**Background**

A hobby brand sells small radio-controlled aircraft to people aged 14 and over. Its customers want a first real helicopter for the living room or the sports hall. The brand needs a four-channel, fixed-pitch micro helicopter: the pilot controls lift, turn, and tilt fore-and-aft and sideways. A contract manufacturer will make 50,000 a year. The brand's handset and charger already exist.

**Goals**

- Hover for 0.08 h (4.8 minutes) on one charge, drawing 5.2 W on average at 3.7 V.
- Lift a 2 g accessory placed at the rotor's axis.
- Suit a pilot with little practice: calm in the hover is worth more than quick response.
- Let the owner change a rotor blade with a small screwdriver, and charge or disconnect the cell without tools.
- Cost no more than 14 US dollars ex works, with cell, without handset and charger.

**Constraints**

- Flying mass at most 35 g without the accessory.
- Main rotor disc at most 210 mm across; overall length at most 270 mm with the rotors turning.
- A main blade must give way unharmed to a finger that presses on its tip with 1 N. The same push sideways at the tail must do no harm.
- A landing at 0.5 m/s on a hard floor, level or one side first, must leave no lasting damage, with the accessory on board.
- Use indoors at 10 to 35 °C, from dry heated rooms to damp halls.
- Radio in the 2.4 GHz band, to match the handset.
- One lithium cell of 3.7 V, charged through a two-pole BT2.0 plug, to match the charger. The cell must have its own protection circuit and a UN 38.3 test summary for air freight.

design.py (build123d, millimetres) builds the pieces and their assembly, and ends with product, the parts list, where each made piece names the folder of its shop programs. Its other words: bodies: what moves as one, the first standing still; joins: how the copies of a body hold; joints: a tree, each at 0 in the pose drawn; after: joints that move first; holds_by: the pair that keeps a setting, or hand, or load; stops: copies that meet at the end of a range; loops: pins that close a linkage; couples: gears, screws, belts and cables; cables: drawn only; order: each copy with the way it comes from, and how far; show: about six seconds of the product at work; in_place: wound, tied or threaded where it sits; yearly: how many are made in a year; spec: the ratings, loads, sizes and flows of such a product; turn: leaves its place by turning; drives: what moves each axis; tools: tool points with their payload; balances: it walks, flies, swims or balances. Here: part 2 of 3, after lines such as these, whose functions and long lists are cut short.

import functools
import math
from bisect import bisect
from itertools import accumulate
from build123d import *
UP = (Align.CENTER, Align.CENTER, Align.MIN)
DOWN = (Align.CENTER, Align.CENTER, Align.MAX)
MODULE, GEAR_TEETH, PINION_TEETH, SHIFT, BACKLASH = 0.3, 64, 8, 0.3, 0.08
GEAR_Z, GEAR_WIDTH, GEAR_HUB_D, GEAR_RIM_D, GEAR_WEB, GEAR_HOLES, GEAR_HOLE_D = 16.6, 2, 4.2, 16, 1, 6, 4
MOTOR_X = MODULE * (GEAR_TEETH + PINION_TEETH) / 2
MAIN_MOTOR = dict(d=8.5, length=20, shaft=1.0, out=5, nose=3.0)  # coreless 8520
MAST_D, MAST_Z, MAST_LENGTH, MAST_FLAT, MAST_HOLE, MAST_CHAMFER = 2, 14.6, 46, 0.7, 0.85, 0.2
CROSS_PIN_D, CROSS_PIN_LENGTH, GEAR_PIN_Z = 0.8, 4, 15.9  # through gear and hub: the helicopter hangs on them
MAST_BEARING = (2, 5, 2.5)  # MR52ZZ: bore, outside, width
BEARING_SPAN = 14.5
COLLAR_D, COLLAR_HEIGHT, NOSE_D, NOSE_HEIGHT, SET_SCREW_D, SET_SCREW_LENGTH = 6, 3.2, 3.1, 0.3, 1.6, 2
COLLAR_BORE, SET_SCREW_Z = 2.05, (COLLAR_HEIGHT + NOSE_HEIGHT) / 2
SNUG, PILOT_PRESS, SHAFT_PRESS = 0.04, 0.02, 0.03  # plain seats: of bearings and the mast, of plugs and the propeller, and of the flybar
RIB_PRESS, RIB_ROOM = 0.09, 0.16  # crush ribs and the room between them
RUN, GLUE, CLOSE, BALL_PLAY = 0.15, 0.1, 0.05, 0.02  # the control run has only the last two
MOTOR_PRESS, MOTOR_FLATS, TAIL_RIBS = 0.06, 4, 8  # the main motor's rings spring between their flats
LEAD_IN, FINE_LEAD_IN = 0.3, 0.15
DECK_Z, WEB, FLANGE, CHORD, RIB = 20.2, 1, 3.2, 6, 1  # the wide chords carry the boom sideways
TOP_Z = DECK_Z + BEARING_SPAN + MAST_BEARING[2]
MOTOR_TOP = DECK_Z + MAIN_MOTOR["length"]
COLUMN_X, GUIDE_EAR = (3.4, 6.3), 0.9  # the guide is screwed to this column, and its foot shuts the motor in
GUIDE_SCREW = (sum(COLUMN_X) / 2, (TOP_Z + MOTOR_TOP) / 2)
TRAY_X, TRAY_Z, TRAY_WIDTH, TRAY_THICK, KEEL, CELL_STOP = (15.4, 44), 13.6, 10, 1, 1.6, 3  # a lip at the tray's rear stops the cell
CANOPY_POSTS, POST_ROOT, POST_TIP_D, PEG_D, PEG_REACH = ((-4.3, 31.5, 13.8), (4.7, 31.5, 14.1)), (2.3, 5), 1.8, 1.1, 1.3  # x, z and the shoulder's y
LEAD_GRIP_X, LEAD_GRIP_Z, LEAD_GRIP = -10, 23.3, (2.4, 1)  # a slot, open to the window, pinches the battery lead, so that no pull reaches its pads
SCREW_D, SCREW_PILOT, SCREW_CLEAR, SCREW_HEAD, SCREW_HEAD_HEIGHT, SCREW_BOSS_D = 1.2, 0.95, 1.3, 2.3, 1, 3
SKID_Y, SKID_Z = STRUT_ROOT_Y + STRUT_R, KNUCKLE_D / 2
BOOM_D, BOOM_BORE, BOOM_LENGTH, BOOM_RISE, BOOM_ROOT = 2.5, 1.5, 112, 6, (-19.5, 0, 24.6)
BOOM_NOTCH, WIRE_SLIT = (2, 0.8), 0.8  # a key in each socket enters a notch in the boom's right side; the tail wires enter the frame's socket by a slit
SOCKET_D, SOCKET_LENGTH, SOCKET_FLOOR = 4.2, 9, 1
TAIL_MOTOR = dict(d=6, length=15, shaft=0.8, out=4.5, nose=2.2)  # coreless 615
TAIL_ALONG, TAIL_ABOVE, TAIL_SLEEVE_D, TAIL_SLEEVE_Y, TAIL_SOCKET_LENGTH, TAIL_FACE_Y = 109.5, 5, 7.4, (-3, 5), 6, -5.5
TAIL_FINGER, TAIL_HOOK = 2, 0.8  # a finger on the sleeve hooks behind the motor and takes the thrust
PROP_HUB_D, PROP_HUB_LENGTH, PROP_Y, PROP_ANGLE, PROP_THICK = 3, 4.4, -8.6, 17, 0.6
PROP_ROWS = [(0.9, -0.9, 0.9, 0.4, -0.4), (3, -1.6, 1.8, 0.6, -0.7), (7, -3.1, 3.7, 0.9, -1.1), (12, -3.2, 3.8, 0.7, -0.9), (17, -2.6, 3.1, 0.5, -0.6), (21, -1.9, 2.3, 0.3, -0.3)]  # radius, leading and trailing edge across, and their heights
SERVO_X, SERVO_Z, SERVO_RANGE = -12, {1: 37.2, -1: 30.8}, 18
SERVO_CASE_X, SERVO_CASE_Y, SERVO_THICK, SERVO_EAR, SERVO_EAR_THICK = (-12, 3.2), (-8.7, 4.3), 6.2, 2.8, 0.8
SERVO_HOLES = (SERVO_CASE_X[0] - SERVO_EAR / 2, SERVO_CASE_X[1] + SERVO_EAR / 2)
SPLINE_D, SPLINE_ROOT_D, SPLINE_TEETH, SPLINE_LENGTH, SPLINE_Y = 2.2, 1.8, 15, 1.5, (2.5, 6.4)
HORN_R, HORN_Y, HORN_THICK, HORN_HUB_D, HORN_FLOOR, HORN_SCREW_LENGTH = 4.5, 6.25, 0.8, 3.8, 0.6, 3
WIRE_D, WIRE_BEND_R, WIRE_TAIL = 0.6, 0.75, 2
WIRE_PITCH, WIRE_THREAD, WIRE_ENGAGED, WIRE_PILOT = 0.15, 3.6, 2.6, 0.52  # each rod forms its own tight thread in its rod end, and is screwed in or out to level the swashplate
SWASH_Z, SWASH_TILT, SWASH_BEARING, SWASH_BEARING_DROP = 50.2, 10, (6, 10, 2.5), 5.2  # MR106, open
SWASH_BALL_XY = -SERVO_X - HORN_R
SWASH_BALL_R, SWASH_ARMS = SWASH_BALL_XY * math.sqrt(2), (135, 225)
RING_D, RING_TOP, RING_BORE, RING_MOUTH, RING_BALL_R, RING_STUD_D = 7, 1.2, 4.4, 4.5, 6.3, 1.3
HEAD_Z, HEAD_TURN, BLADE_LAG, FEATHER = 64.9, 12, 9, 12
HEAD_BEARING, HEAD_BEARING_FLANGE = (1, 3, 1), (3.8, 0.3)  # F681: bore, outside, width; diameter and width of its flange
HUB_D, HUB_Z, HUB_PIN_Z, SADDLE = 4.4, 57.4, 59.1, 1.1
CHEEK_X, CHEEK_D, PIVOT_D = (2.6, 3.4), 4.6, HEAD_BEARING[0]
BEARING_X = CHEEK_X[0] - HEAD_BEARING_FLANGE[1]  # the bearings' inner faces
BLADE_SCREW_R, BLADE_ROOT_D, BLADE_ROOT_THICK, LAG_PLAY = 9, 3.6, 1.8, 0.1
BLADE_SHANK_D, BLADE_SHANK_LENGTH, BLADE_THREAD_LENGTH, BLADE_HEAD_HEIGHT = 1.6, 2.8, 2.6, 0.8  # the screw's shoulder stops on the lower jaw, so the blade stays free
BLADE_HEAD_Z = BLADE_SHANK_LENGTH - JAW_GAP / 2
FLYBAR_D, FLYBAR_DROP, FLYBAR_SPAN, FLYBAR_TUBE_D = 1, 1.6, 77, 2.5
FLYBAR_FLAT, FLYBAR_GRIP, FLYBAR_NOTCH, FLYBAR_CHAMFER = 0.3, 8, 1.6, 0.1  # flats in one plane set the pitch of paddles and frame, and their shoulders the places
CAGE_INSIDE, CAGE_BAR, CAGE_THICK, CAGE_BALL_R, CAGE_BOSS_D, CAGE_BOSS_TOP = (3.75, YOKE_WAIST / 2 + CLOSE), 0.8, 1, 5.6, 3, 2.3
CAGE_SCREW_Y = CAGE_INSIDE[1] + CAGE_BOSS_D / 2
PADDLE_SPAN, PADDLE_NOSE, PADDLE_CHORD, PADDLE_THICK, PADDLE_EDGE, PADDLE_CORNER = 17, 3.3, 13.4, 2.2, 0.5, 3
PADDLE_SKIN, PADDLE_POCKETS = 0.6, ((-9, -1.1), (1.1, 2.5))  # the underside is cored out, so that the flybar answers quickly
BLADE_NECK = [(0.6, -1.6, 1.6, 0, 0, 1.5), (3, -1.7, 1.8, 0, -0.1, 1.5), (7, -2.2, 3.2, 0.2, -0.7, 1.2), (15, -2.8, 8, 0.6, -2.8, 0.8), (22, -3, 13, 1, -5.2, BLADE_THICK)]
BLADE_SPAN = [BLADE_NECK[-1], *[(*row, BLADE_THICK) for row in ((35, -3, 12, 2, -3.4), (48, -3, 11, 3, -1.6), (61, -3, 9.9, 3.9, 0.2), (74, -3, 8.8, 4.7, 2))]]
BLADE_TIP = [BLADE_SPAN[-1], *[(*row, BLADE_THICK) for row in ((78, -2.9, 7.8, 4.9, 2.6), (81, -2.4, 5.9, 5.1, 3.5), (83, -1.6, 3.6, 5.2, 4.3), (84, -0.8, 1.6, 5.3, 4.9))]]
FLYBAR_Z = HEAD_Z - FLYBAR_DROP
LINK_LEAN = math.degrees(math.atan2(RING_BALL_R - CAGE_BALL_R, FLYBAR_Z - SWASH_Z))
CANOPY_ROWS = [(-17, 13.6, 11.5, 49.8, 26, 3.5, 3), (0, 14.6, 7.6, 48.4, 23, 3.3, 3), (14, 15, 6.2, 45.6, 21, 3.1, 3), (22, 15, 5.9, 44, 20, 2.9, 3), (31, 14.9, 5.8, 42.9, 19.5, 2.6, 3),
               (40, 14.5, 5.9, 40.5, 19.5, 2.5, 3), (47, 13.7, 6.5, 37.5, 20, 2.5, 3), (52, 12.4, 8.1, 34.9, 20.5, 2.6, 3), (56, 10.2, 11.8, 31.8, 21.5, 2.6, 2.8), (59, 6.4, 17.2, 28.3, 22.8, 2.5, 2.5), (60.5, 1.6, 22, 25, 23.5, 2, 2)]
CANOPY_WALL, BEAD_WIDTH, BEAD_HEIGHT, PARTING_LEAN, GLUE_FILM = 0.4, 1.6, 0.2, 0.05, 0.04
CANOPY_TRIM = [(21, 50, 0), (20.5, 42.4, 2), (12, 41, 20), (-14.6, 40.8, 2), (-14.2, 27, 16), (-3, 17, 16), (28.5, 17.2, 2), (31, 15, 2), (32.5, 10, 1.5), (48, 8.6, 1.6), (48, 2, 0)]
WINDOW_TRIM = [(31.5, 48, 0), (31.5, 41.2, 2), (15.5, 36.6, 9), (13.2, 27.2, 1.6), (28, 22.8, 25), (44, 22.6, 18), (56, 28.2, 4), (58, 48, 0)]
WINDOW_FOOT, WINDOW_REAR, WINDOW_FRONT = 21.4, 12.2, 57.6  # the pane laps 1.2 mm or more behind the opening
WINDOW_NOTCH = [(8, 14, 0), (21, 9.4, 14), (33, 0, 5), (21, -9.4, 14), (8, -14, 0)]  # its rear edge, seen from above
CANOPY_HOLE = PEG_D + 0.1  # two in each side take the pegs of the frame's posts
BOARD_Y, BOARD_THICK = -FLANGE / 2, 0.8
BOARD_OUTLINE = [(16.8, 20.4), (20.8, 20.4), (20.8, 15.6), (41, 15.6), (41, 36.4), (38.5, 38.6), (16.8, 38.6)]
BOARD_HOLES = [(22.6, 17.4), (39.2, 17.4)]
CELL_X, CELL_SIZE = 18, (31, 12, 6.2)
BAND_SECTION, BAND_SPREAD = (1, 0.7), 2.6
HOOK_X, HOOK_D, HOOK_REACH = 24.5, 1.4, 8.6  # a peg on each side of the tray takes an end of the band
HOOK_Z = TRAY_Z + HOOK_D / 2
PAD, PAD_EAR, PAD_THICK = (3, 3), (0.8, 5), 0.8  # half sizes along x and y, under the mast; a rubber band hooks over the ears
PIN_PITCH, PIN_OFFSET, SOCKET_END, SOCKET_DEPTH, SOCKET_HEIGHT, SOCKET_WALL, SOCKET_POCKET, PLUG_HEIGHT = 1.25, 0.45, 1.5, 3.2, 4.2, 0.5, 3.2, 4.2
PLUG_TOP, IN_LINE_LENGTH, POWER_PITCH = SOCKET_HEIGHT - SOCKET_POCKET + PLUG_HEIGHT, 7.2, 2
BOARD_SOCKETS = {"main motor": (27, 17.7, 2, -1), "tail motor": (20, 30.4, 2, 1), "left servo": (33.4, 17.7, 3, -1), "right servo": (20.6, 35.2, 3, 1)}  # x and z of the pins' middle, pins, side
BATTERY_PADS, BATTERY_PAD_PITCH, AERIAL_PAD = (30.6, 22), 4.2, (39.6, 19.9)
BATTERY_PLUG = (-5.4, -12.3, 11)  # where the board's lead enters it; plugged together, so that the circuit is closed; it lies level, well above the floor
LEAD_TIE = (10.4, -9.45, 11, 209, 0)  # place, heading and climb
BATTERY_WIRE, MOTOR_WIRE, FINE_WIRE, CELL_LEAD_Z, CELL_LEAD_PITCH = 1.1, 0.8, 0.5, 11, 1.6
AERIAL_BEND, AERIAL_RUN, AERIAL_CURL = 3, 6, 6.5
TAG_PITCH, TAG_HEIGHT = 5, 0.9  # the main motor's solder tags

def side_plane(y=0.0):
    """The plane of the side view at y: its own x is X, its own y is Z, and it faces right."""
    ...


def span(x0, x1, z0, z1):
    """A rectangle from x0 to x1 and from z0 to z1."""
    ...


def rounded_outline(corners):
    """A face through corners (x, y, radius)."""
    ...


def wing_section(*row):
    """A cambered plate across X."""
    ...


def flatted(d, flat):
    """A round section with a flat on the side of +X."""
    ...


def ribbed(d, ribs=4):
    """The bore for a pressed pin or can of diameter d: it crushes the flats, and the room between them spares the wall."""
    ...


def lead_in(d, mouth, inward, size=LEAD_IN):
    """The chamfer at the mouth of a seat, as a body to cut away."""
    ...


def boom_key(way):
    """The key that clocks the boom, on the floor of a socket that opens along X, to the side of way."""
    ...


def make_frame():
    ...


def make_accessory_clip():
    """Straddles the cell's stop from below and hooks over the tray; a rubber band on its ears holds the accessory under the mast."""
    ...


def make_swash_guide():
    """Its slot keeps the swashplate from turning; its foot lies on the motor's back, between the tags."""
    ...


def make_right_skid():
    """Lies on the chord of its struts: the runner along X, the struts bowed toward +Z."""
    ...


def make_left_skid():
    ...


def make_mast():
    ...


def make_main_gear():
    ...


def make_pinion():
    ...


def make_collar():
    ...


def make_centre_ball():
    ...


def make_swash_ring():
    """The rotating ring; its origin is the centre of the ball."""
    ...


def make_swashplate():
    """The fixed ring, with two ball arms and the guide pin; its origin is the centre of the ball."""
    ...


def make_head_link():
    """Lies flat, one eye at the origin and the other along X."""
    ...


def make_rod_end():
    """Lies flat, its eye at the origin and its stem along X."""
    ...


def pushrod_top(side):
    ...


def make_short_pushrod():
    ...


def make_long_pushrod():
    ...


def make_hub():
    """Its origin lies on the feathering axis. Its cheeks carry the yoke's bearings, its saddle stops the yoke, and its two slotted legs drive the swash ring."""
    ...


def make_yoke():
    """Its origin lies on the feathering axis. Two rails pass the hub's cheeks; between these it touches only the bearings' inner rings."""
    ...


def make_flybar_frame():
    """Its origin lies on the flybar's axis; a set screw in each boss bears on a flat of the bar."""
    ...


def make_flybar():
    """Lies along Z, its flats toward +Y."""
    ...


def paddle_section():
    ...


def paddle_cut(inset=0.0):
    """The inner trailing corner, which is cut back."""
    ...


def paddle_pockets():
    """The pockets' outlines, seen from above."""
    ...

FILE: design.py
def make_paddle():
    """The bar runs along Y; the outer end lies at y = 0 and the nose points to +X."""
    with BuildPart() as core:
        extrude(Pos(0, 0, -PADDLE_SKIN) * paddle_section(), PADDLE_SPAN, dir=(0, -1, 0))
        extrude(paddle_pockets(), PADDLE_THICK, both=True, mode=Mode.INTERSECT)
    with BuildPart() as paddle:
        extrude(paddle_section(), PADDLE_SPAN, dir=(0, -1, 0))
        extrude(paddle_cut(), PADDLE_THICK, both=True, mode=Mode.SUBTRACT)
        add(core.part, mode=Mode.SUBTRACT)
        with BuildSketch(side_plane(-PADDLE_SPAN)):  # pressed onto the bar's flat, up to its shoulder
            add(flatted(FLYBAR_D - SHAFT_PRESS, FLYBAR_FLAT - RIB_PRESS / 2), rotation=90)
        extrude(amount=FLYBAR_GRIP, dir=(0, 1, 0), mode=Mode.SUBTRACT)
        Cylinder((FLYBAR_D + GLUE) / 2, 2 * (PADDLE_SPAN - FLYBAR_GRIP), rotation=(90, 0, 0), mode=Mode.SUBTRACT)
    return paddle.part


def make_blade():
    """Its screw stands at the origin; it reaches along X and leads toward -Y."""
    with BuildPart() as blade:
        for rows in (BLADE_NECK, BLADE_SPAN, BLADE_TIP):
            loft([wing_section(*row) for row in rows])
        Cylinder(BLADE_ROOT_D / 2, BLADE_ROOT_THICK)
        Hole((BLADE_SHANK_D + LAG_PLAY) / 2)
    return blade.part


def make_tail_mount():
    """The boom's end lies at the origin and the boom runs along +X."""
    motor, back = (BOOM_LENGTH - TAIL_ALONG, 0, TAIL_ABOVE), TAIL_FACE_Y + TAIL_MOTOR["length"]
    with BuildPart() as mount:
        with BuildSketch(side_plane(), mode=Mode.PRIVATE) as sleeve:
            with Locations((motor[0], motor[2])):
                Circle(TAIL_SLEEVE_D / 2)
        for y in TAIL_SLEEVE_Y:
            extrude(sleeve.sketch, abs(y), dir=(0, y, 0), taper=0.6)
        with Locations(Plane((-SOCKET_FLOOR, 0, 0), z_dir=(1, 0, 0))):
            Cylinder(SOCKET_D / 2 - 0.1, TAIL_SOCKET_LENGTH + SOCKET_FLOOR, align=UP)
        with BuildSketch(side_plane()):
            add(span(motor[0] - 2.6, motor[0] + 2.6, 0, TAIL_ABOVE))
        extrude(amount=WEB, both=True)
        with BuildSketch(side_plane()):  # finger and hook
            add(span(motor[0] - TAIL_FINGER / 2, motor[0] + TAIL_FINGER / 2, TAIL_ABOVE + TAIL_MOTOR["d"] / 2 - TAIL_HOOK, TAIL_ABOVE + TAIL_SLEEVE_D / 2 + 0.1))
        extrude(amount=back + TAIL_HOOK, dir=(0, 1, 0), taper=0.6)
        extrude(Pos(motor[0], back, motor[2]) * (Plane.XZ * ribbed(TAIL_MOTOR["d"], TAIL_RIBS)), TAIL_MOTOR["length"], dir=(0, -1, 0), mode=Mode.SUBTRACT)  # seat of the 615 motor, which goes in from the right
        with Locations(Plane.YZ):
            Cylinder((BOOM_D + GLUE) / 2, TAIL_SOCKET_LENGTH, align=UP, mode=Mode.SUBTRACT)
            Cylinder(BOOM_BORE / 2, SOCKET_FLOOR, align=DOWN, mode=Mode.SUBTRACT)
        add([lead_in(TAIL_MOTOR["d"] - RIB_PRESS, (motor[0], TAIL_SLEEVE_Y[0], motor[2]), (0, 1, 0)), lead_in(BOOM_D + GLUE, (TAIL_SOCKET_LENGTH, 0, 0), (-1, 0, 0))], mode=Mode.SUBTRACT)
        add(boom_key(1))
    return mount.part


def make_tail_propeller():
    """Turns about Z and pulls toward +Z."""
    with BuildPart() as blade:
        loft([wing_section(*row, PROP_THICK) for row in PROP_ROWS])
    with BuildPart() as propeller:
        Cylinder(PROP_HUB_D / 2, PROP_HUB_LENGTH)
        fillet(propeller.edges().sort_by(Axis.Z)[0], 0.8)
        with PolarLocations(0, 2):
            add(blade.part)
        with Locations((0, 0, TAIL_FACE_Y - TAIL_MOTOR["out"] - PROP_Y)):  # blind: the thrust presses its floor onto the shaft
            Cylinder((TAIL_MOTOR["shaft"] - PILOT_PRESS) / 2, PROP_HUB_LENGTH, align=UP, mode=Mode.SUBTRACT)
        add(lead_in(TAIL_MOTOR["shaft"] - PILOT_PRESS, (0, 0, PROP_HUB_LENGTH / 2), (0, 0, -1)), mode=Mode.SUBTRACT)
    return propeller.part


def even(rows, count=30):
    """Rows at even steps, on curves that pass through the given ones and never overshoot them."""
    steps = [math.hypot(b[0] - a[0], max(abs(v - u) for u, v in zip(a[1:4], b[1:4]))) for a, b in zip(rows, rows[1:])]
    rates = [[(v - u) / h for u, v in zip(a, b)] for a, b, h in zip(rows, rows[1:], steps)]
    slopes = [rates[0], *([2 * p * q / (p + q) if p * q > 0 else 0 for p, q in zip(a, b)] for a, b in zip(rates, rates[1:])), rates[-1]]
    out = []
    for i in range(count):
        s, k = i * sum(steps) / (count - 1), 0
        while k < len(steps) - 1 and s > steps[k]:
            s, k = s - steps[k], k + 1
        t, h = s / steps[k], steps[k]
        out.append([(1 + 2 * t) * (1 - t) ** 2 * a + t * (1 - t) ** 2 * h * p + t * t * (3 - 2 * t) * b + t * t * (t - 1) * h * q for a, b, p, q in zip(rows[k], rows[k + 1], slopes[k], slopes[k + 1])])
    return out


def pod_points(x, half, bottom, top, mid, above, below):
    """Points at even steps round the right side of one section, from the bottom to the top."""
    fine = []
    for k in range(401):
        t = math.pi * (k / 400 - 0.5)
        power, reach = (above, top - mid) if t > 0 else (below, bottom - mid)
        out = abs(math.cos(t)) ** (2 / power) * (0 < k < 400)
        fine.append(Vector(x, -half * out, mid + reach * abs(math.sin(t)) ** (2 / power) * (1 - PARTING_LEAN * out)))
    run = [0, *accumulate((b - a).length for a, b in zip(fine, fine[1:]))]
    spots = [(bisect(run, s := run[-1] * k / 14) - 1, s) for k in range(1, 14)]
    return [fine[0], *(fine[i] + (fine[i + 1] - fine[i]) * ((s - run[i]) / (run[i + 1] - run[i])) for i, s in spots), fine[-1]]


@functools.cache
def pod(depth):
    """The canopy's closed body, taken in by depth under its outer face."""
    grid = [pod_points(*row) for row in even(CANOPY_ROWS)]
    wires = []
    for i, points in enumerate(grid):
        before, after, ring = grid[max(i - 1, 0)], grid[min(i + 1, len(grid) - 1)], []
        for k, point in enumerate(points):
            around = points[k + 1] - points[k - 1] if 0 < k < len(points) - 1 else Vector(0, 1 if k else -1, 0)
            normal = (after[k] - before[k]).cross(around).normalized()
            ring.append(point - normal * depth)
        if i in (0, len(grid) - 1):  # the two ends are flat
            ring = [Vector(ring[7].X, p.Y, p.Z) for p in ring]
        ring += [Vector(p.X, -p.Y, p.Z) for p in ring[-2:0:-1]]
        ring = ring[-1:] + ring[:-1]
        wires.append(Wire([Edge.make_spline(ring, periodic=True, parameters=list(range(len(ring) + 1)))]))
    return Solid.make_loft(wires)


def canopy_outline():
    """What is left of the pod, seen from the side."""
    return rounded_outline([*CANOPY_TRIM, (70, CANOPY_TRIM[-1][1], 0), (70, CANOPY_TRIM[0][1], 0)])


@functools.cache
def beaded(depth, width):
    """The pod, with a raised bead that stiffens the trimmed edge."""
    with BuildPart() as bead:
        add(pod(depth - BEAD_HEIGHT))
        with BuildSketch(side_plane()):
            add(rounded_outline([(x, z, 0) for x, z, _ in CANOPY_TRIM[:1]] + CANOPY_TRIM[1:-2] + [(34, 2, 0), (-16, 2, 0), (-16, CANOPY_TRIM[0][1], 0)]))
            offset(amount=width)
        extrude(amount=20, both=True, mode=Mode.INTERSECT)
        add(pod(depth))
    return bead.part


def make_canopy():
    """One seamless shell, blown as a closed pod and then trimmed."""
    with BuildPart() as shell:
        add(beaded(0, BEAD_WIDTH))
        with BuildSketch(side_plane(20)):
            add(canopy_outline())
            add(rounded_outline(WINDOW_TRIM), mode=Mode.SUBTRACT)
            with Locations(*[post[:2] for post in CANOPY_POSTS]):
                Circle(CANOPY_HOLE / 2, mode=Mode.SUBTRACT)
        extrude(amount=40, dir=(0, -1, 0), mode=Mode.INTERSECT)
        add(beaded(CANOPY_WALL, BEAD_WIDTH - CANOPY_WALL), mode=Mode.SUBTRACT)
    return shell.part


@functools.cache
def window_core():
    return pod(2 * CANOPY_WALL + GLUE_FILM)


def make_window():
    with BuildPart() as pane:
        add(pod(CANOPY_WALL + GLUE_FILM))
        with BuildSketch(Plane.XY.offset(WINDOW_FOOT)):
            add(span(WINDOW_REAR, WINDOW_FRONT, -20, 20))
            add(rounded_outline(WINDOW_NOTCH), mode=Mode.SUBTRACT)
        extrude(amount=30, dir=(0, 0, 1), mode=Mode.INTERSECT)
        add(window_core(), mode=Mode.SUBTRACT)
    return pane.part


def make_board():
    """Its x and y are the helicopter's X and Z."""
    with BuildPart() as board:
        with BuildSketch():
            add(rounded_outline([(*corner, 0.6) for corner in BOARD_OUTLINE]))
            with Locations(*BOARD_HOLES):
                Circle(SCREW_CLEAR / 2 + 0.05, mode=Mode.SUBTRACT)
        extrude(amount=BOARD_THICK, dir=(0, 0, 1))
    return board.part


# Bought parts


def motor_can(d, length, shaft, out, nose):
    with BuildPart() as can:
        Cylinder(d / 2, length, align=DOWN)
        fillet(can.edges().group_by(Axis.Z)[-1], 0.4)
        Cylinder(nose / 2, 0.5, align=UP)
        with Locations((0, 0, -length)):
            Cylinder(d / 2 - 0.5, 0.8, mode=Mode.SUBTRACT)
        with PolarLocations(d * 0.3, 3, 90):
            Hole(0.35, 0.6)
        with Locations((0, 0, 0.5)):
            Hole(shaft / 2 + 0.03, length - 1.5)
    return can.part


def make_main_motor():
    with BuildPart() as motor:
        add(motor_can(**MAIN_MOTOR))
        with Locations(*[(0, way * TAG_PITCH / 2, -MAIN_MOTOR["length"] - TAG_HEIGHT) for way in (1, -1)]):
            Box(1, 0.5, TAG_HEIGHT + 0.4, align=UP)
    return motor.part


def motor_shaft(d, length, shaft, out, nose):
    with BuildPart() as rotor:
        with Locations((0, 0, out)):
            Cylinder(shaft / 2, out + length - 3, align=DOWN)
        chamfer(rotor.edges().group_by(Axis.Z)[-1], 0.1)
    return rotor.part


def bearing_ring(bore, outside, width, inner):
    """One ring of a miniature ball bearing; the outer carries the balls with their cage or shields."""
    wall = min(0.6, 0.4 * (outside - bore) / 2)
    part = bore / 2 + wall
    with BuildPart() as ring:
        Cylinder(part if inner else outside / 2, width, align=UP)
        Cylinder(bore / 2 if inner else part + 0.04, width, align=UP, mode=Mode.SUBTRACT)
        if not inner:
            with Locations((0, 0, 0), (0, 0, width)):
                Cylinder(outside / 2 - 0.75 * wall, 0.3, mode=Mode.SUBTRACT)
    return ring.part


def make_flanged_ring():
    """The outer ring of a head bearing, its flange on z = 0."""
    with BuildPart() as ring:
        Cylinder(HEAD_BEARING_FLANGE[0] / 2, HEAD_BEARING_FLANGE[1], align=UP)
        Hole(HEAD_BEARING[1] / 2)
        add(bearing_ring(*HEAD_BEARING, False))
    return ring.part


def spline_outline():
    """The serration of a servo's output."""
    return rounded_outline([(*tuple(Vector((SPLINE_ROOT_D if k % 2 else SPLINE_D - CLOSE) / 2, 0).rotate(Axis.Z, 180 * k / SPLINE_TEETH))[:2], 0) for k in range(2 * SPLINE_TEETH)])


def make_servo_case():
    """Its shaft points along +Y from the origin's axis."""
    (x0, x1), (y0, y1) = SERVO_CASE_X, SERVO_CASE_Y
    with BuildPart() as case:
        with BuildSketch(side_plane(y1)):
            add(span(x0, x1, -SERVO_THICK / 2, SERVO_THICK / 2))
            fillet(vertices(), 0.5)
        extrude(amount=y1 - y0)
        with BuildSketch(side_plane(FLANGE / 2 + SERVO_EAR_THICK)):
            add(span(x0 - SERVO_EAR, x1 + SERVO_EAR, -2.2, 2.2))
            fillet(vertices(), 0.8)
            with Locations(*[(x, 0) for x in SERVO_HOLES]):
                Circle(SCREW_CLEAR / 2, mode=Mode.SUBTRACT)
        extrude(amount=SERVO_EAR_THICK)
        with BuildSketch(side_plane(y1 + 0.5)):  # gear cap
            Circle(2.7)
            with Locations((-3, 0)):
                Circle(1.7)
        extrude(amount=0.5)
        with BuildSketch(side_plane(SPLINE_Y[1])):
            Circle(SPLINE_D / 2 + 0.03)
        extrude(amount=SPLINE_Y[1] - SPLINE_Y[0], mode=Mode.SUBTRACT)
    return case.part


def make_servo_output():
    with BuildPart() as output:
        with BuildSketch(side_plane(SPLINE_Y[0])):
            Circle(SPLINE_D / 2)
        extrude(amount=SPLINE_Y[1] - SPLINE_Y[0] - SPLINE_LENGTH, dir=(0, 1, 0))
        with BuildSketch(side_plane(SPLINE_Y[1])):
            add(spline_outline())
        extrude(amount=SPLINE_LENGTH, dir=(0, -1, 0))
        with BuildSketch(side_plane(SPLINE_Y[1])):
            Circle(SCREW_PILOT / 2)
        extrude(amount=HORN_SCREW_LENGTH, mode=Mode.SUBTRACT)
    return output.part


def make_servo_horn():
    with BuildPart() as horn:
        with BuildSketch(side_plane(HORN_Y + HORN_THICK / 2)):
            Polygon((-HORN_R, -0.9), (0, -1.6), (HORN_R, -1), (HORN_R, 1), (0, 1.6), (-HORN_R, 0.9), align=None)
            for x, radius in ((HORN_R, 1), (-HORN_R, 0.9)):
                with Locations((x, 0)):
                    Circle(radius)
                    Circle((WIRE_D + CLOSE) / 2, mode=Mode.SUBTRACT)
        extrude(amount=HORN_THICK)
        with BuildSketch(side_plane(SPLINE_Y[1] + HORN_FLOOR)):
            Circle(HORN_HUB_D / 2)
        extrude(amount=2)
        with BuildSketch(side_plane(SPLINE_Y[1])):
            add(spline_outline())
        extrude(amount=SPLINE_LENGTH, dir=(0, -1, 0), mode=Mode.SUBTRACT)
        Cylinder(SCREW_CLEAR / 2, 2 * (SPLINE_Y[1] + HORN_FLOOR), rotation=(90, 0, 0), mode=Mode.SUBTRACT)
    return horn.part


def tapping_screw(length):
    with BuildPart() as screw:
        Cylinder(SCREW_HEAD / 2, SCREW_HEAD_HEIGHT, align=UP)
        fillet(screw.edges().group_by(Axis.Z)[-1], 0.45)
        with Locations((0, 0, SCREW_HEAD_HEIGHT)):
            Box(1.3, 0.3, 1, mode=Mode.SUBTRACT)
            Box(0.3, 1.3, 1, mode=Mode.SUBTRACT)
        Cylinder(SCREW_D / 2, length, align=DOWN)
        chamfer(screw.edges().group_by(Axis.Z)[0], 0.4)
    return screw.part


def make_blade_screw():
    with BuildPart() as screw:
        Cylinder(SCREW_HEAD / 2, BLADE_HEAD_HEIGHT, align=UP)
        fillet(screw.edges().group_by(Axis.Z)[-1], 0.3)
        with Locations((0, 0, BLADE_HEAD_HEIGHT)):
            Box(1.3, 0.3, 1, mode=Mode.SUBTRACT)
            Box(0.3, 1.3, 1, mode=Mode.SUBTRACT)
        Cylinder(BLADE_SHANK_D / 2, BLADE_SHANK_LENGTH, align=DOWN)
        Cylinder(SCREW_D / 2, BLADE_SHANK_LENGTH + BLADE_THREAD_LENGTH, align=DOWN)
        chamfer(screw.edges().group_by(Axis.Z)[0], FINE_LEAD_IN)
    return screw.part


def make_set_screw():
    with BuildPart() as screw:
        Cylinder(SET_SCREW_D / 2, SET_SCREW_LENGTH, align=DOWN)
        chamfer(screw.edges().group_by(Axis.Z)[0], 0.2)
        with BuildSketch():
            RegularPolygon(0.35, 6, major_radius=False)
        extrude(amount=-0.8, mode=Mode.SUBTRACT)
    return screw.part


def pin(d, length):
    with BuildPart() as dowel:
        Cylinder(d / 2, length, align=UP)
        chamfer(dowel.edges().filter_by(GeomType.CIRCLE), d / 10)
    return dowel.part


def make_boom():
    with BuildPart() as boom:
        Cylinder(BOOM_D / 2, BOOM_LENGTH, align=UP)
        Hole(BOOM_BORE / 2)
        with Locations((0, -BOOM_D / 2, 0), (0, -BOOM_D / 2, BOOM_LENGTH)):
            Box(BOOM_NOTCH[1], BOOM_D, 2 * BOOM_NOTCH[0], mode=Mode.SUBTRACT)
    return boom.part


def make_cell():
    with BuildPart() as cell:
        Box(*CELL_SIZE, align=(Align.MIN, Align.CENTER, Align.MAX))
        fillet(cell.edges(), 1.2)
    return cell.part


def make_band():
    """A rubber band, drawn stretched: hooked over a peg on each side, its two strands pass under the cell and its lead."""
    width, thick = BAND_SECTION
    half, low, top = CELL_SIZE[1] / 2, TRAY_Z - CELL_SIZE[2], HOOK_Z + HOOK_D + width
    over_wires = -half - BATTERY_WIRE - 0.15
    with BuildPart() as band:
        with BuildSketch(Plane.YZ):
            inner = rounded_outline([(-half, low, 1.2), (half, low, 1.2), (half, top, 0), (over_wires, top, 0), (over_wires, CELL_LEAD_Z - (CELL_LEAD_PITCH + BATTERY_WIRE) / 2, 0.5)])
            add(inner)
            offset(amount=thick)
            add(inner, mode=Mode.SUBTRACT)
        extrude(amount=HOOK_X + 2 * BAND_SPREAD)
        with BuildSketch(side_plane()):
            with Locations((HOOK_X, HOOK_Z), (HOOK_X, low - 2), (HOOK_X + BAND_SPREAD, low - 2)):
                Circle(HOOK_D / 2 - 0.06)
            loop = make_hull()
            offset(amount=width)
            add(loop, mode=Mode.SUBTRACT)
        extrude(amount=HOOK_REACH, both=True, mode=Mode.INTERSECT)
    return band.part


def plug_outline(pins, pitch, grip=0):
    """The body of a plug, with the two ribs that key it."""
    width, depth = (pins - 1) * pitch + 2 * (SOCKET_END - SOCKET_WALL), SOCKET_DEPTH - 2 * SOCKET_WALL
    with BuildSketch(mode=Mode.PRIVATE) as outline:
        Rectangle(width - grip, depth - grip)
        with Locations(*[(way * (width - 0.9) / 2, depth / 2) for way in (1, -1)]):
            Rectangle(0.4, 2 * SOCKET_WALL)
    return outline.sketch


def make_socket(pins, pitch=PIN_PITCH, length=SOCKET_HEIGHT):
    """Its mouth opens toward +Z. The longer one, in line, has a slim end for its wires."""
    width, outline = (pins - 1) * pitch + 2 * SOCKET_END, plug_outline(pins, pitch, PILOT_PRESS)
    with BuildPart() as socket:
        with Locations((0, 0, length)):
            Box(width, SOCKET_DEPTH, SOCKET_HEIGHT, align=DOWN)
        Box(width - 2 * SOCKET_WALL, SOCKET_DEPTH - SOCKET_WALL, length, align=UP)
        extrude(Pos(0, 0, length) * outline, -SOCKET_POCKET, mode=Mode.SUBTRACT)
    return socket.part


def make_plug(pins, pitch=PIN_PITCH):
    outline = plug_outline(pins, pitch)
    with BuildPart() as plug:
        extrude(outline, PLUG_HEIGHT)
        with Locations((0, 0, PLUG_HEIGHT)):
            Box((pins - 1) * pitch + 2 * SOCKET_END, SOCKET_DEPTH - 2 * SOCKET_WALL, 0.7, align=DOWN)
            with GridLocations(pitch, 0, pins, 1):
                Hole(0.5, 0.4)
    return plug.part


def lead_ring(length, wall):
    """A tie round the cell's two wires, which run along X, one above the other."""
    with BuildPart() as ring:
        with BuildSketch(Plane.YZ):
            SlotCenterToCenter(BATTERY_WIRE + 0.05, BATTERY_WIRE + 2 * wall, rotation=90)
            SlotCenterToCenter(BATTERY_WIRE + 0.05, BATTERY_WIRE + 0.05, rotation=90, mode=Mode.SUBTRACT)
        extrude(amount=length / 2, both=True)
    return ring.part


def make_aerial():
    """A quarter-wave wire for 2.4 GHz: it stands on its pad and curls forward into the nose."""
    with BuildPart() as aerial:
        with BuildLine() as path:
            JernArc((0, 0), (0, 1), AERIAL_BEND, -90)
            run = Line((AERIAL_BEND, AERIAL_BEND), (AERIAL_BEND + AERIAL_RUN, AERIAL_BEND))
            TangentArc(run @ 1, run @ 1 + Vector(0, 0, 2 * AERIAL_CURL), tangent=(1, 0, 0))
        with BuildSketch(Plane.XZ):
            Circle(FINE_WIRE / 2)
        sweep(path=path.line)
    return aerial.part


def make_capacitor():
    """Lies over the main motor's back, its legs on the tags; the origin is on the motor's axis."""
    with BuildPart() as capacitor:
        with Locations((3.4, 0, 0.6)):
            Box(2.4, 3.6, 1.7)
        fillet(capacitor.edges(), 0.8)
        for way in (1, -1):
            with BuildLine() as leg:
                FilletPolyline((0.5, way * TAG_PITCH / 2, 0), (1.4, way * TAG_PITCH / 2, 0), (3.2, way * 0.9, 0.5), radius=0.5)
            with BuildSketch(Plane(leg.line @ 0, z_dir=(1, 0, 0))):
                Circle(0.2)
            sweep(path=leg.line)
    return capacitor.part


# Places
BOOM_PLACE = Pos(BOOM_ROOT) * Rot(0, BOOM_RISE, 0)
BOOM_WAY = list(BOOM_PLACE.x_axis.direction)
TAIL_AT = (BOOM_PLACE * Pos(-TAIL_ALONG, 0, TAIL_ABOVE)).position
TAIL_MOTOR_PLACE = Pos(TAIL_AT.X, TAIL_FACE_Y, TAIL_AT.Z) * Rot(90, 0, 0)
MAIN_MOTOR_PLACE = Pos(MOTOR_X, 0, DECK_Z) * Rot(180, 0, 0)
TAG_Z = MOTOR_TOP + TAG_HEIGHT / 2
TURN = Rot(0, 0, HEAD_TURN)
HEAD = Pos(0, 0, HEAD_Z) * TURN
SIDES = [Rot(0, 0, 0), Rot(0, 0, 180)]
SERVO_PLACE = {1: Pos(SERVO_X, 0, SERVO_Z[1]), -1: Pos(SERVO_X, 0, SERVO_Z[-1]) * Rot(180, 0, 0)}
BEARING_PLACES = [Pos(0, 0, DECK_Z), Pos(0, 0, DECK_Z + BEARING_SPAN)]
HEAD_BEARING_PLACES = [HEAD * side * Pos(BEARING_X, 0, 0) * Rot(0, 90, 0) for side in SIDES]
BOARD_FACE = {1: BOARD_Y, -1: BOARD_Y - BOARD_THICK}
SOCKET_PLACES = {pins: [Pos(x, BOARD_FACE[side], z + side * PIN_OFFSET) * Rot(-90 * side, 0, 0) * Rot(0, 0, 180) for x, z, n, side in BOARD_SOCKETS.values() if n == pins] for pins in (2, 3)}
IN_LINE_PLACE = Pos(BATTERY_PLUG) * Rot(0, 90, 0)


def course(x, y, z, heading, climb):
    """A place on a lead: its X runs along the wires."""
    return Pos(x, y, z) * Rot(0, 0, heading) * Rot(0, -climb, 0)


if __name__ == "__main__":
    blade, paddle, link, rod_end = make_blade(), make_paddle(), make_head_link(), make_rod_end()
    servo_case, servo_output, horn = make_servo_case(), make_servo_output(), make_servo_horn()
    screw, blade_screw, horn_screw = tapping_screw(4), make_blade_screw(), tapping_screw(HORN_SCREW_LENGTH)
    set_screw, cross_pin = make_set_screw(), pin(CROSS_PIN_D, CROSS_PIN_LENGTH)
    socket, plug, servo_socket, servo_plug = make_socket(2), make_plug(2), make_socket(3), make_plug(3)
    outer_ring, inner_ring = bearing_ring(*MAST_BEARING, False), bearing_ring(*MAST_BEARING, True)
    head_outer_ring, head_inner_ring = make_flanged_ring(), bearing_ring(*HEAD_BEARING, True)
    assembly = Compound(children=[
        Pos(0, 0, 0) * make_frame(),  # Frame-1
        Pos(0, -SKID_Y, SKID_Z) * Rot(45, 0, 0) * make_right_skid(),  # Right skid-1
        Pos(0, SKID_Y, SKID_Z) * Rot(-45, 0, 0) * make_left_skid(),  # Left skid-1
        *[place * outer_ring for place in BEARING_PLACES],  # Mast bearing outer ring
        *[place * inner_ring for place in BEARING_PLACES],  # Mast bearing inner ring
        MAIN_MOTOR_PLACE * make_main_motor(),  # Main motor-1
        MAIN_MOTOR_PLACE * motor_shaft(**MAIN_MOTOR),  # Main motor shaft-1
        Pos(MOTOR_X, 0, DECK_Z - MAIN_MOTOR["out"]) * Rot(0, 0, 180 / PINION_TEETH - HEAD_TURN * GEAR_TEETH / PINION_TEETH) * make_pinion(),  # Pinion-1
        Pos(0, 0, MAST_Z) * TURN * make_mast(),  # Mast-1
        Pos(0, 0, GEAR_Z) * TURN * make_main_gear(),  # Main gear-1
        TURN * Pos(-CROSS_PIN_LENGTH / 2, 0, GEAR_PIN_Z) * Rot(0, 90, 0) * cross_pin,  # Cross pin-1
        Pos(0, 0, TOP_Z) * make_collar(),  # Collar-1
        Pos(0, -MAST_D / 2 - SET_SCREW_LENGTH, TOP_Z + SET_SCREW_Z) * Rot(90, 0, 0) * set_screw,  # Set screw-1
        *[place * servo_case for place in SERVO_PLACE.values()],  # Servo
        *[place * servo_output for place in SERVO_PLACE.values()],  # Servo output
        *[place * horn for place in SERVO_PLACE.values()],  # Servo horn
        *[place * Pos(0, SPLINE_Y[1] + HORN_FLOOR, 0) * Rot(-90, 0, 0) * horn_screw for place in SERVO_PLACE.values()],  # Horn screw
        *[place * Pos(x, FLANGE / 2 + SERVO_EAR_THICK, 0) * Rot(-90, 0, 0) * screw for place in SERVO_PLACE.values() for x in SERVO_HOLES],  # Screw
        Pos(-SWASH_BALL_XY, HORN_Y, SERVO_Z[1]) * Rot(0, 0, 90) * make_short_pushrod(),  # Short pushrod-1
        Pos(-SWASH_BALL_XY, -HORN_Y, SERVO_Z[-1]) * Rot(0, 0, -90) * make_long_pushrod(),  # Long pushrod-1
        *[Rot(0, 0, a) * Pos(SWASH_BALL_R, 0, SWASH_Z) * Rot(0, 90, 0) * rod_end for a in SWASH_ARMS],  # Rod end
        Pos(0, 0, SWASH_Z) * make_centre_ball(),  # Centre ball-1
        Pos(0, 0, SWASH_Z) * TURN * make_swash_ring(),  # Swash ring-1
        Pos(0, 0, SWASH_Z - SWASH_BEARING_DROP) * bearing_ring(*SWASH_BEARING, True),  # Swash bearing inner ring-1
        Pos(0, 0, SWASH_Z - SWASH_BEARING_DROP) * bearing_ring(*SWASH_BEARING, False),  # Swash bearing outer ring-1
        Pos(0, 0, SWASH_Z) * make_swashplate(),  # Swashplate-1
        *[TURN * side * Pos(RING_BALL_R, 0, SWASH_Z) * Rot(0, -90 - LINK_LEAN, 0) * link for side in SIDES],  # Head link
        HEAD * make_hub(),  # Hub-1
        TURN * Pos(-CROSS_PIN_LENGTH / 2, 0, HUB_PIN_Z) * Rot(0, 90, 0) * cross_pin,  # Cross pin-2
        *[place * head_outer_ring for place in HEAD_BEARING_PLACES],  # Head bearing outer ring
        *[place * head_inner_ring for place in HEAD_BEARING_PLACES],  # Head bearing inner ring
        HEAD * Pos(-CHEEK_X[1], 0, 0) * Rot(0, 90, 0) * pin(PIVOT_D, 2 * CHEEK_X[1]),  # Yoke pin-1
        HEAD * make_yoke(),  # Yoke-1
        HEAD * Pos(0, 0, -FLYBAR_DROP) * make_flybar_frame(),  # Flybar frame-1
        HEAD * Pos(0, 0, -FLYBAR_DROP) * Rot(90, 0, 0) * make_flybar(),  # Flybar-1
        *[HEAD * side * Pos(0, CAGE_SCREW_Y, FLYBAR_FLAT + SET_SCREW_LENGTH - FLYBAR_DROP) * set_screw for side in SIDES],  # Set screw
        *[HEAD * side * Pos(0, FLYBAR_SPAN / 2, -FLYBAR_DROP) * paddle for side in SIDES],  # Paddle
        *[HEAD * side * Pos(BLADE_SCREW_R, 0, 0) * Rot(0, 0, BLADE_LAG) * blade for side in SIDES],  # Blade
        *[HEAD * side * Pos(BLADE_SCREW_R, 0, BLADE_HEAD_Z) * blade_screw for side in SIDES],  # Blade screw
        BOOM_PLACE * Rot(0, -90, 0) * make_boom(),  # Boom-1

        BOOM_PLACE * Pos(-BOOM_LENGTH, 0, 0) * make_tail_mount(),  # Tail mount-1
        TAIL_MOTOR_PLACE * motor_can(**TAIL_MOTOR),  # Tail motor-1
        TAIL_MOTOR_PLACE * motor_shaft(**TAIL_MOTOR),  # Tail motor shaft-1
        Pos(TAIL_AT.X, PROP_Y, TAIL_AT.Z) * Rot(-90, 0, 0) * Rot(0, 0, 90 - PROP_ANGLE) * make_tail_propeller(),  # Tail propeller-1
        Pos(0, BOARD_Y, 0) * Rot(90, 0, 0) * make_board(),  # Board-1
        *[Pos(x, BOARD_Y - BOARD_THICK, z) * Rot(90, 0, 0) * screw for x, z in BOARD_HOLES],  # Screw
        Pos(0, 0, 0) * make_swash_guide(),  # Swash guide-1
        Pos(GUIDE_SCREW[0], FLANGE / 2 + GUIDE_EAR, GUIDE_SCREW[1]) * Rot(-90, 0, 0) * screw,  # Screw-7
        *[place * socket for place in SOCKET_PLACES[2]],  # Motor socket
        *[place * servo_socket for place in SOCKET_PLACES[3]],  # Servo socket
        *[place * Pos(0, 0, PLUG_TOP - PLUG_HEIGHT) * plug for place in SOCKET_PLACES[2]],  # Motor plug
        *[place * Pos(0, 0, PLUG_TOP - PLUG_HEIGHT) * servo_plug for place in SOCKET_PLACES[3]],  # Servo plug
        IN_LINE_PLACE * make_socket(2, POWER_PITCH, IN_LINE_LENGTH),  # Battery socket-1
        IN_LINE_PLACE * Pos(0, 0, IN_LINE_LENGTH - SOCKET_POCKET) * make_plug(2, POWER_PITCH),  # Battery plug-1
        Pos(0, 0, 0) * make_accessory_clip(),  # Accessory clip-1
        course(*LEAD_TIE) * lead_ring(4, 0.5),  # Lead tie-1
        Pos(AERIAL_PAD[0], BOARD_Y, AERIAL_PAD[1]) * make_aerial(),  # Aerial-1
        Pos(MOTOR_X, 0, TAG_Z) * make_capacitor(),  # Motor capacitor-1
        Pos(CELL_X, 0, TRAY_Z) * make_cell(),  # Cell-1
        Pos(0, 0, 0) * make_band(),  # Rubber band-1
        Pos(0, 0, 0) * make_canopy(),  # Canopy-1
        Pos(0, 0, 0) * make_window(),  # Window-1
    ])


def made(name, material, finish="black plastic", **more):
    return {name: {"folder": name.lower().replace(" ", "_"), "material": material, "finish": finish, **more}}


def bought(names, what, material, finish, grams, **more):
    """The parts of one bought unit, each with its mass."""
    return {name: {"bought": what, "material": material, "finish": finish, "grams": mass, **more} for name, mass in zip(names, grams)}


def thread(male, d, pitch, start, end):
    return [{"male": male, "d": d, "pitch": pitch, "from": start, "to": end}]


def rod_thread(side):
    return thread(True, WIRE_D, -WIRE_PITCH, *([SWASH_BALL_XY - HORN_Y, 0, pushrod_top(side) - back] for back in (WIRE_THREAD, 0)))


def on_head(x, y, z):
    return list((TURN * Pos(x, y, z)).position)


def ball_joint(name, on, moves, at, axis, swing, turn, **more):
    return {"name": name, "type": "ball", "on": on, "moves": moves, "at": at, "axis": axis, "range": {"tilt": [-swing, swing], "lean": [-swing, swing], "turn": [-turn, turn]}, **more}


def lead(d, colours, *stations):
    """Wires side by side through stations: x, y, z, heading, climb, and where they differ from a flat ribbon, the wires' pitch and roll."""
    def wire(k, x, y, z, heading, climb, pitch=d + 0.05, roll=0):
        place = course(x, y, z, heading, climb) * Rot(roll, 0, 0) * Pos(0, (k - (len(colours) - 1) / 2) * pitch, 0)
        return ["frame", [round(v, 2) for v in place.position], [round(v, 3) for v in place.x_axis.direction]]

    return [{"d": d, "finish": f"{colour} pvc", "through": [wire(k, *station) for station in stations]} for k, colour in enumerate(colours)]


def into_plug(name):
    x, z, _, side = BOARD_SOCKETS[name]
    return x, BOARD_FACE[side] + side * PLUG_TOP, z + side * PIN_OFFSET, -90 * side, 0, PIN_PITCH


def in_boom(along):
    return *(BOOM_PLACE * Pos(-along, 0, 0)).position, 0, -BOOM_RISE, FINE_WIRE + 0.05, 180


def at_battery_plug(along, *way):
    return *(IN_LINE_PLACE * Pos(0, 0, along)).position, *way


def cell_lead(x, y, heading):
    return x, y, CELL_LEAD_Z, heading, 0, CELL_LEAD_PITCH, 90


CELL_END, CELL_SIDE, MATED, LOOP_R = CELL_X + CELL_SIZE[0], -(CELL_SIZE[1] + BATTERY_WIRE + 0.1) / 2, IN_LINE_LENGTH - SOCKET_POCKET + PLUG_HEIGHT, 3 * BATTERY_WIRE
SERVO_COLOURS = ("white", "red", "black")

product = {
    "name": "Micro RC helicopter",
    "yearly": 50000,
    "pieces": {
        **made("Frame", "PA6-GF30"), **made("Swash guide", "PA6"), **made("Right skid", "PA6"), **made("Left skid", "PA6"),
        **made("Mast", "stainless steel 420", "stainless steel"), **made("Main gear", "acetal (POM)", "white plastic"), **made("Pinion", "brass C360", "brass"),
        **made("Collar", "aluminium 6061-T6", "aluminium"), **made("Centre ball", "PA6"), **made("Swash ring", "acetal (POM)"), **made("Swashplate", "PA6"),
        **made("Short pushrod", "stainless steel 304", "stainless steel", threads=rod_thread(1)), **made("Long pushrod", "stainless steel 304", "stainless steel", threads=rod_thread(-1)),
        **made("Rod end", "PA6"), **made("Head link", "PA6"), **made("Hub", "acetal (POM)"), **made("Yoke", "acetal (POM)"), **made("Flybar frame", "acetal (POM)"),
        **made("Flybar", "stainless spring steel 301", "stainless steel"), **made("Paddle", "PA6"), **made("Blade", "PA6"),
        **made("Tail mount", "PA6"), **made("Tail propeller", "PA6"), **made("Board", "FR4", "green"),
        **made("Accessory clip", "acetal (POM)", flexible=True),  # its two fingers spring over the tray's edge
        # The canopy's sides spring apart over the frame's pegs; it comes off without a tool, for the plugs and the trimmers.
        **made("Canopy", "PETG", "#e0a800 paint", flexible=True), **made("Window", "PETG", "clear"),
        **bought(["Mast bearing outer ring", "Mast bearing inner ring"], "ball bearing MR52ZZ, 2 x 5 x 2.5", "bearing steel", "steel", [0.14, 0.06]),
        **bought(["Head bearing outer ring", "Head bearing inner ring"], "flanged ball bearing F681, 1 x 3 x 1, open, oiled", "bearing steel", "steel", [0.03, 0.01]),
        **bought(["Swash bearing outer ring", "Swash bearing inner ring"], "ball bearing MR106, 6 x 10 x 2.5, open", "bearing steel", "steel", [0.36, 0.2]),
        **bought(["Main motor", "Main motor shaft"], "coreless motor 8520 with solder tags, shaft 1, 3.7 V, 2.2 A, 46000 rpm", "steel, nickel plated", "nickel", [5.47, 0.18]),
        **bought(["Tail motor", "Tail motor shaft"], "coreless motor 6 x 15, shaft 0.8, 3.7 V, 0.8 A, 50000 rpm", "steel, nickel plated", "nickel", [1.6, 0.09]),
        **bought(["Servo", "Servo output"], "sub-micro hobby servo 1.9 g, 3.7 V, 0.012 N m", "ABS", "#2b2b2b plastic", [1.85, 0.05]),
        **bought(["Servo horn"], "double arm for a sub-micro servo, 4.5 mm, splined", "acetal (POM)", "white plastic", [0.04]),
        "Screw": {"bought": "TAPPING 1.2x4"}, "Horn screw": {"bought": "TAPPING 1.2x3"},
        **bought(["Blade screw"], "shoulder screw for plastics, cross recess, shank 1.6 x 2.8, thread 1.2 x 2.6", "steel", "zinc steel", [0.08],
                 threads=thread(True, SCREW_D, -0.25, [0, 0, -BLADE_SHANK_LENGTH], [0, 0, -BLADE_SHANK_LENGTH - BLADE_THREAD_LENGTH])),
        "Set screw": {"bought": "ISO4026 M1.6x2"},  # the collar's is put in with threadlocker
        "Cross pin": {"bought": "ISO2338 0.8x4"},
        **bought(["Yoke pin"], "needle roller 1 x 6.8, DIN 5402, hardened", "bearing steel", "steel", [0.04]),
        **bought(["Boom"], "pultruded carbon fibre tube 2.5 x 1.5, cut to 112 and notched at both ends", "carbon fibre", "black plastic", [0.54]),
        **bought(["Cell"], "lithium polymer pouch cell 3.7 V, 150 mAh, 25 C, with protection", "foil pouch, lithium polymer", "silver foil", [4.3]),
        **bought(["Motor socket"], "PicoBlade board socket 53047-0210, 2 pins", "PA6", "white plastic", [0.07]),
        **bought(["Servo socket"], "PicoBlade board socket 53047-0310, 3 pins", "PA6", "white plastic", [0.09]),
        **bought(["Motor plug"], "PicoBlade plug 51021-0200, 2 crimped contacts, 2.5 A with 26 AWG", "PA6", "white plastic", [0.04]),
        **bought(["Servo plug"], "PicoBlade plug 51021-0300, 3 crimped contacts", "PA6", "white plastic", [0.06]),
        **bought(["Battery plug"], "BT2.0 battery plug, 2 poles, 9 A", "PA6", "white plastic", [0.15]),
        **bought(["Battery socket"], "BT2.0 in-line battery socket, 2 poles, 9 A", "PA6", "white plastic", [0.2]),
        **bought(["Lead tie"], "silicone sleeve for two 1.1 wires", "silicone", "#24406a rubber", [0.02]),
        **bought(["Aerial"], "wire aerial 2.4 GHz, 31 mm", "copper wire in pvc", "black plastic", [0.02]),
        **bought(["Motor capacitor"], "ceramic capacitor 100 nF 50 V, radial", "ceramic", "#d9a520 plastic", [0.06]),
        **bought(["Rubber band"], "rubber band 12 x 1", "rubber", "#3f7fa6 rubber", [0.04]),
    },
    "bodies": {
        "frame": ["Frame-1"],
        "motor": ["Main motor shaft-1", "Pinion-1"],
        "mast": ["Mast-1", "Main gear-1", "Collar-1", "Set screw-1", "Mast bearing inner ring-1", "Mast bearing inner ring-2", "Hub-1", "Cross pin-1", "Cross pin-2", "Head bearing outer ring-1", "Head bearing outer ring-2"],
        "centre ball": ["Centre ball-1"],
        "swash ring": ["Swash ring-1", "Swash bearing inner ring-1"],
        "swashplate": ["Swashplate-1", "Swash bearing outer ring-1"],
        "left horn": ["Servo output-1", "Servo horn-1", "Horn screw-1"],
        "right horn": ["Servo output-2", "Servo horn-2", "Horn screw-2"],
        "left rod": ["Short pushrod-1", "Rod end-1"],
        "right rod": ["Long pushrod-1", "Rod end-2"],
        "yoke": ["Yoke-1", "Yoke pin-1", "Head bearing inner ring-1", "Head bearing inner ring-2", "Blade screw-1", "Blade screw-2"],
        "flybar": ["Flybar-1", "Flybar frame-1", "Set screw-2", "Set screw-3", "Paddle-1", "Paddle-2"],
        "front link": ["Head link-1"],
        "rear link": ["Head link-2"],
        "front blade": ["Blade-1"],
        "rear blade": ["Blade-2"],
        "tail rotor": ["Tail motor shaft-1", "Tail propeller-1"],
    },
    "joins": [
        *[[copy, "Frame-1", "press"] for copy in ("Mast bearing outer ring-1", "Mast bearing outer ring-2", "Main motor-1")],
        *[[copy, "Frame-1", "glue"] for copy in ("Right skid-1", "Left skid-1", "Boom-1")],
        *[[copy, "Mast-1", "press"] for copy in ("Main gear-1", "Hub-1")],
        *[[f"Mast bearing inner ring-{k}", "Mast-1", "press"] for k in (1, 2)],  # a push fit, size on size, between the gear and the collar
        *[[f"Head bearing outer ring-{k}", "Hub-1", "press"] for k in (1, 2)],
        *[[f"Head bearing inner ring-{k}", "Yoke pin-1", "press"] for k in (1, 2)],  # a push fit, size on size
        *[[f"Paddle-{k}", "Flybar-1", "press"] for k in (1, 2)],
        ["Cross pin-1", "Main gear-1", "press"], ["Cross pin-2", "Hub-1", "press"], ["Yoke pin-1", "Yoke-1", "press"], ["Pinion-1", "Main motor shaft-1", "press"],
        ["Short pushrod-1", "Rod end-1", "press"], ["Long pushrod-1", "Rod end-2", "press"],  # each thread is oversize in its plain hole, so it stays where it is screwed to
        ["Swash bearing inner ring-1", "Swash ring-1", "snap"], ["Swash bearing outer ring-1", "Swashplate-1", "snap"],
        ["Tail mount-1", "Boom-1", "glue"], ["Tail motor-1", "Tail mount-1", "press"], ["Tail propeller-1", "Tail motor shaft-1", "press"],
        ["Window-1", "Canopy-1", "glue"], ["Canopy-1", "Frame-1", "snap"], ["Accessory clip-1", "Frame-1", "snap"],
        *[[f"{kind} socket-{k}", "Board-1", "solder"] for kind in ("Motor", "Servo") for k in (1, 2)],
        *[[f"{kind} plug-{k}", f"{kind} socket-{k}", "press"] for kind in ("Motor", "Servo") for k in (1, 2)],
        ["Battery plug-1", "Battery socket-1", "press"],  # all plugs hold by their friction locks and pull out by hand
        ["Motor capacitor-1", "Main motor-1", "solder"], ["Aerial-1", "Board-1", "solder"],
        *[["Rubber band-1", copy, "tie"] for copy in ("Cell-1", "Frame-1")],  # hooked on the pegs, not knotted
    ],
    "joints": [
        {"name": "main rotor", "type": "hinge", "on": "frame", "moves": "mast", "at": [0, 0, TOP_Z], "axis": [0, 0, -1]},
        {"name": "main motor", "type": "hinge", "on": "frame", "moves": "motor", "at": [MOTOR_X, 0, DECK_Z], "axis": [0, 0, -1]},
        {"name": "tail rotor", "type": "hinge", "on": "frame", "moves": "tail rotor", "at": list(TAIL_MOTOR_PLACE.position), "axis": [0, -1, 0]},
        *[{"name": f"{name} servo", "type": "hinge", "on": "frame", "moves": f"{name} horn", "at": [SERVO_X, way * SERVO_CASE_Y[1], SERVO_Z[way]], "axis": [0, -1, 0], "range": [-SERVO_RANGE, SERVO_RANGE], "after": {f"{other} servo": 0, "swash tilt.turn": 0, "feathering": 0}}
          for name, other, way in (("left", "right", 1), ("right", "left", -1))],
        {"name": "left Z-bend", "type": "hinge", "on": "left horn", "moves": "left rod", "at": [-SWASH_BALL_XY, HORN_Y, SERVO_Z[1]], "axis": [0, 1, 0], "range": [-25, 25]},
        {"name": "right Z-bend", "type": "turn-slide", "on": "right horn", "moves": "right rod", "at": [-SWASH_BALL_XY, -HORN_Y, SERVO_Z[-1]], "axis": [0, 1, 0], "range": {"slide": [-0.5, 0.5], "turn": [-25, 25]}},
        # The centre ball is loose on the mast: the two head links set its height, and no stop does; it can also turn there
        {"name": "swash float", "type": "slide", "on": "mast", "moves": "centre ball", "at": [0, 0, SWASH_Z], "axis": [0, 0, 1], "range": [-0.1, 0.2]},
        # The hub's slotted legs drive the ring's studs round with the mast; the pin in the guide keeps the swashplate from turning.
        ball_joint("swash tilt", "centre ball", "swash ring", [0, 0, SWASH_Z], [0, 0, 1], SWASH_TILT + 1, 0.4),
        ball_joint("swash arm", "left rod", "swashplate", [-SWASH_BALL_XY, SWASH_BALL_XY, SWASH_Z], [0, 0, 1], SWASH_TILT + 3, 2),
        {"name": "feathering", "type": "hinge", "on": "mast", "moves": "yoke", "at": [0, 0, HEAD_Z], "axis": on_head(1, 0, 0), "range": [-FEATHER, FEATHER], "holds_by": "load"},
        {"name": "paddle pitch", "type": "hinge", "on": "yoke", "moves": "flybar", "at": [0, 0, FLYBAR_Z], "axis": on_head(0, 1, 0), "range": [-13, 13]},
        *[ball_joint(f"{name} link", "swash ring", f"{name} link", on_head(way * RING_BALL_R, 0, SWASH_Z), on_head(way * (CAGE_BALL_R - RING_BALL_R), 0, FLYBAR_Z - SWASH_Z), 15, 5) for name, way in (("front", 1), ("rear", -1))],
        # Each blade swings freely on its screw's shank, and the rotor's speed pulls it straight.
        *[{"name": f"{name} lag", "type": "hinge", "on": "yoke", "moves": f"{name} blade", "at": on_head(way * BLADE_SCREW_R, 0, HEAD_Z), "axis": [0, 0, 1], "range": [-103, 74], "holds_by": "load"} for name, way in (("front", 1), ("rear", -1))],
    ],
    "stops": [{"joint": "feathering", "at": way * FEATHER, "between": ["Yoke-1", "Hub-1"]} for way in (1, -1)],
    "loops": [
        *[{"between": ["swash ring", "swashplate"], "at": [0, 0, SWASH_Z - SWASH_BEARING_DROP + face], "axis": [0, 0, 1]} for face in (0.2, SWASH_BEARING[2] - 0.2)],  # the swash bearing, at both its faces
        {"type": "ball", "between": ["right rod", "swashplate"], "at": [-SWASH_BALL_XY, -SWASH_BALL_XY, SWASH_Z], "axis": [0, 0, 1]},
        *[{"type": "ball", "between": [f"{name} link", "flybar"], "at": on_head(way * CAGE_BALL_R, 0, FLYBAR_Z), "axis": [0, 0, 1]} for name, way in (("front", 1), ("rear", -1))],
    ],
    "couples": [{"follows": "main motor", "drive": "main rotor", "ratio": -GEAR_TEETH / PINION_TEETH, "between": ["Pinion-1", "Main gear-1"]}],
    "drives": [
        {"joint": "main rotor", "by": ["Main motor-1", "Main motor shaft-1"], "rated": 0.006, "peak": 0.011, "speed": 21600},
        {"joint": "tail rotor", "by": ["Tail motor-1", "Tail motor shaft-1"], "rated": 0.0003, "peak": 0.0005, "speed": 134000},
        *[{"joint": f"{name} servo", "by": [f"Servo-{k}", f"Servo output-{k}"], "rated": 0.004, "peak": 0.012, "speed": 500} for k, name in ((1, "left"), (2, "right"))],
    ],
    "tools": [{"on": "Accessory clip-1", "at": [0, 0, TRAY_Z - PAD_THICK], "payload_kg": 0.002}],
    "balances": True,
    # Rails: the cell gives 3.7 V through the battery plug (9 A), which is the switch: 1.4 A in the hover, 3.3 A with every drive at its peak, and its own protection opens at 3.75 A.
    # An MCP1700 makes 3.0 V, 25 mA, for controller, radio and gyro.
    # Main motor: 1.0 A in the hover, 1.7 A at full power, 2.2 A at its peak; MOSFET Q1, resettable fuse F1 (1.75 A; a blocked rotor would draw 4.5 A), socket J2 (2.5 A), the red and black lead down the right side.
    # Tail motor: 0.4 A in the hover, 0.8 A at its peak; MOSFET Q2, resettable fuse F2 (0.75 A; blocked 1.7 A), socket J3, the pair through the boom. Servos: 3.7 V, 0.15 A each, pulses from the controller, sockets J4 and J5.
    # Gyro U3 and radio U2 sit on the board, the aerial lies in the nose. The controller's program, not part of this design, must cut both MOSFETs on losing the signal.
    # Wires: 24 AWG from the cell (4 A), 26 AWG to the main motor (2.5 A), 32 AWG to the tail motor and the servos (0.8 A).
    "cables": [
        *lead(BATTERY_WIRE, ("black", "red"), cell_lead(CELL_END, CELL_SIDE + 2 * LOOP_R, 0), cell_lead(CELL_END + LOOP_R, CELL_SIDE + LOOP_R, -90), cell_lead(CELL_END, CELL_SIDE, 180), cell_lead(CELL_X, CELL_SIDE, 180),
              (*LEAD_TIE, BATTERY_WIRE + 0.05, 90), at_battery_plug(MATED, 180, 0, POWER_PITCH, 90)),
        *lead(BATTERY_WIRE, ("black", "red"), (BATTERY_PADS[0], BOARD_Y, BATTERY_PADS[1], 90, 0, BATTERY_PAD_PITCH), (22, 6.8, 22.3, 180, 0), (-6, 6, 23.2, 180, 0), *[(LEAD_GRIP_X, y, LEAD_GRIP_Z, 270, 0) for y in (2, -1)], (-9.8, -9, 20.8, 270, -32), (-9.8, BATTERY_PLUG[1], 15.4, 270, -90),
              at_battery_plug(0, 0, 0, POWER_PITCH, 90)),
        *lead(MOTOR_WIRE, ("black", "red"), (MOTOR_X - 0.5, 0, TAG_Z, 180, 75, TAG_PITCH), (8.2, -0.6, 43, 215, 10, TAG_PITCH), (2.5, -5, 41.4, 215, -30), (-1, -8, 35, 180, -95), (9, -9.2, 22, 180, -150), (23.8, -10.8, 17.8, 180, -168),
              (*into_plug("main motor")[:3], 270, -180, PIN_PITCH)),
        *lead(FINE_WIRE, ("black", "red"), (TAIL_AT.X, TAIL_FACE_Y + TAIL_MOTOR["length"] - 0.4, TAIL_AT.Z, 90, 0, 0.4 * TAIL_MOTOR["d"]), (TAIL_AT.X, 12.2, 38, 90, -90, 1), (-128.4, 8.6, 35, 270, 0, 0.55, 180),
              (-132.4, 5.2, 35.6, 190, 10, 0.55, 180), (-135.2, 2.5, 36.4, 270, 6, 0.55, 180), in_boom(BOOM_LENGTH + 1.5), in_boom(BOOM_LENGTH / 2), in_boom(-SOCKET_FLOOR), (-15.7, 3, 24.8, 80, 8, 0.55, 180), (-11, 7.4, 25.3, 0, 0, 0.55, 180), (3, 7.3, 27, 0, 14, 0.55, 90), (16.5, 7.1, 30.8, 0, 0), into_plug("tail motor")),
        *lead(FINE_WIRE, SERVO_COLOURS[::-1], (SERVO_X, SERVO_CASE_Y[0], SERVO_Z[1], -90, 0), (-9.2, -11.5, SERVO_Z[1], 0, 0), (0.2, -11.8, 30.5, 0, -60), (10, -12.4, 20.8, 0, -20), (28.6, -12.4, 17.6, 0, -6), into_plug("left servo")),
        *lead(FINE_WIRE, SERVO_COLOURS, (SERVO_X, -SERVO_CASE_Y[0], SERVO_Z[-1], 90, 0), (-9.2, 11.5, 30.5, 0, -12), (5, 11, 29.8, 0, 12), (16.6, 7.6, 35.6, 0, 0), into_plug("right servo")),
    ],
    "order": [
        {"put": ["Frame-1"]},
        {"put": ["Mast bearing outer ring-1", "Mast bearing inner ring-1"], "from": [0, 0, -1], "travel": 10},
        {"put": ["Mast bearing outer ring-2", "Mast bearing inner ring-2"], "from": [0, 0, 1], "travel": 22},
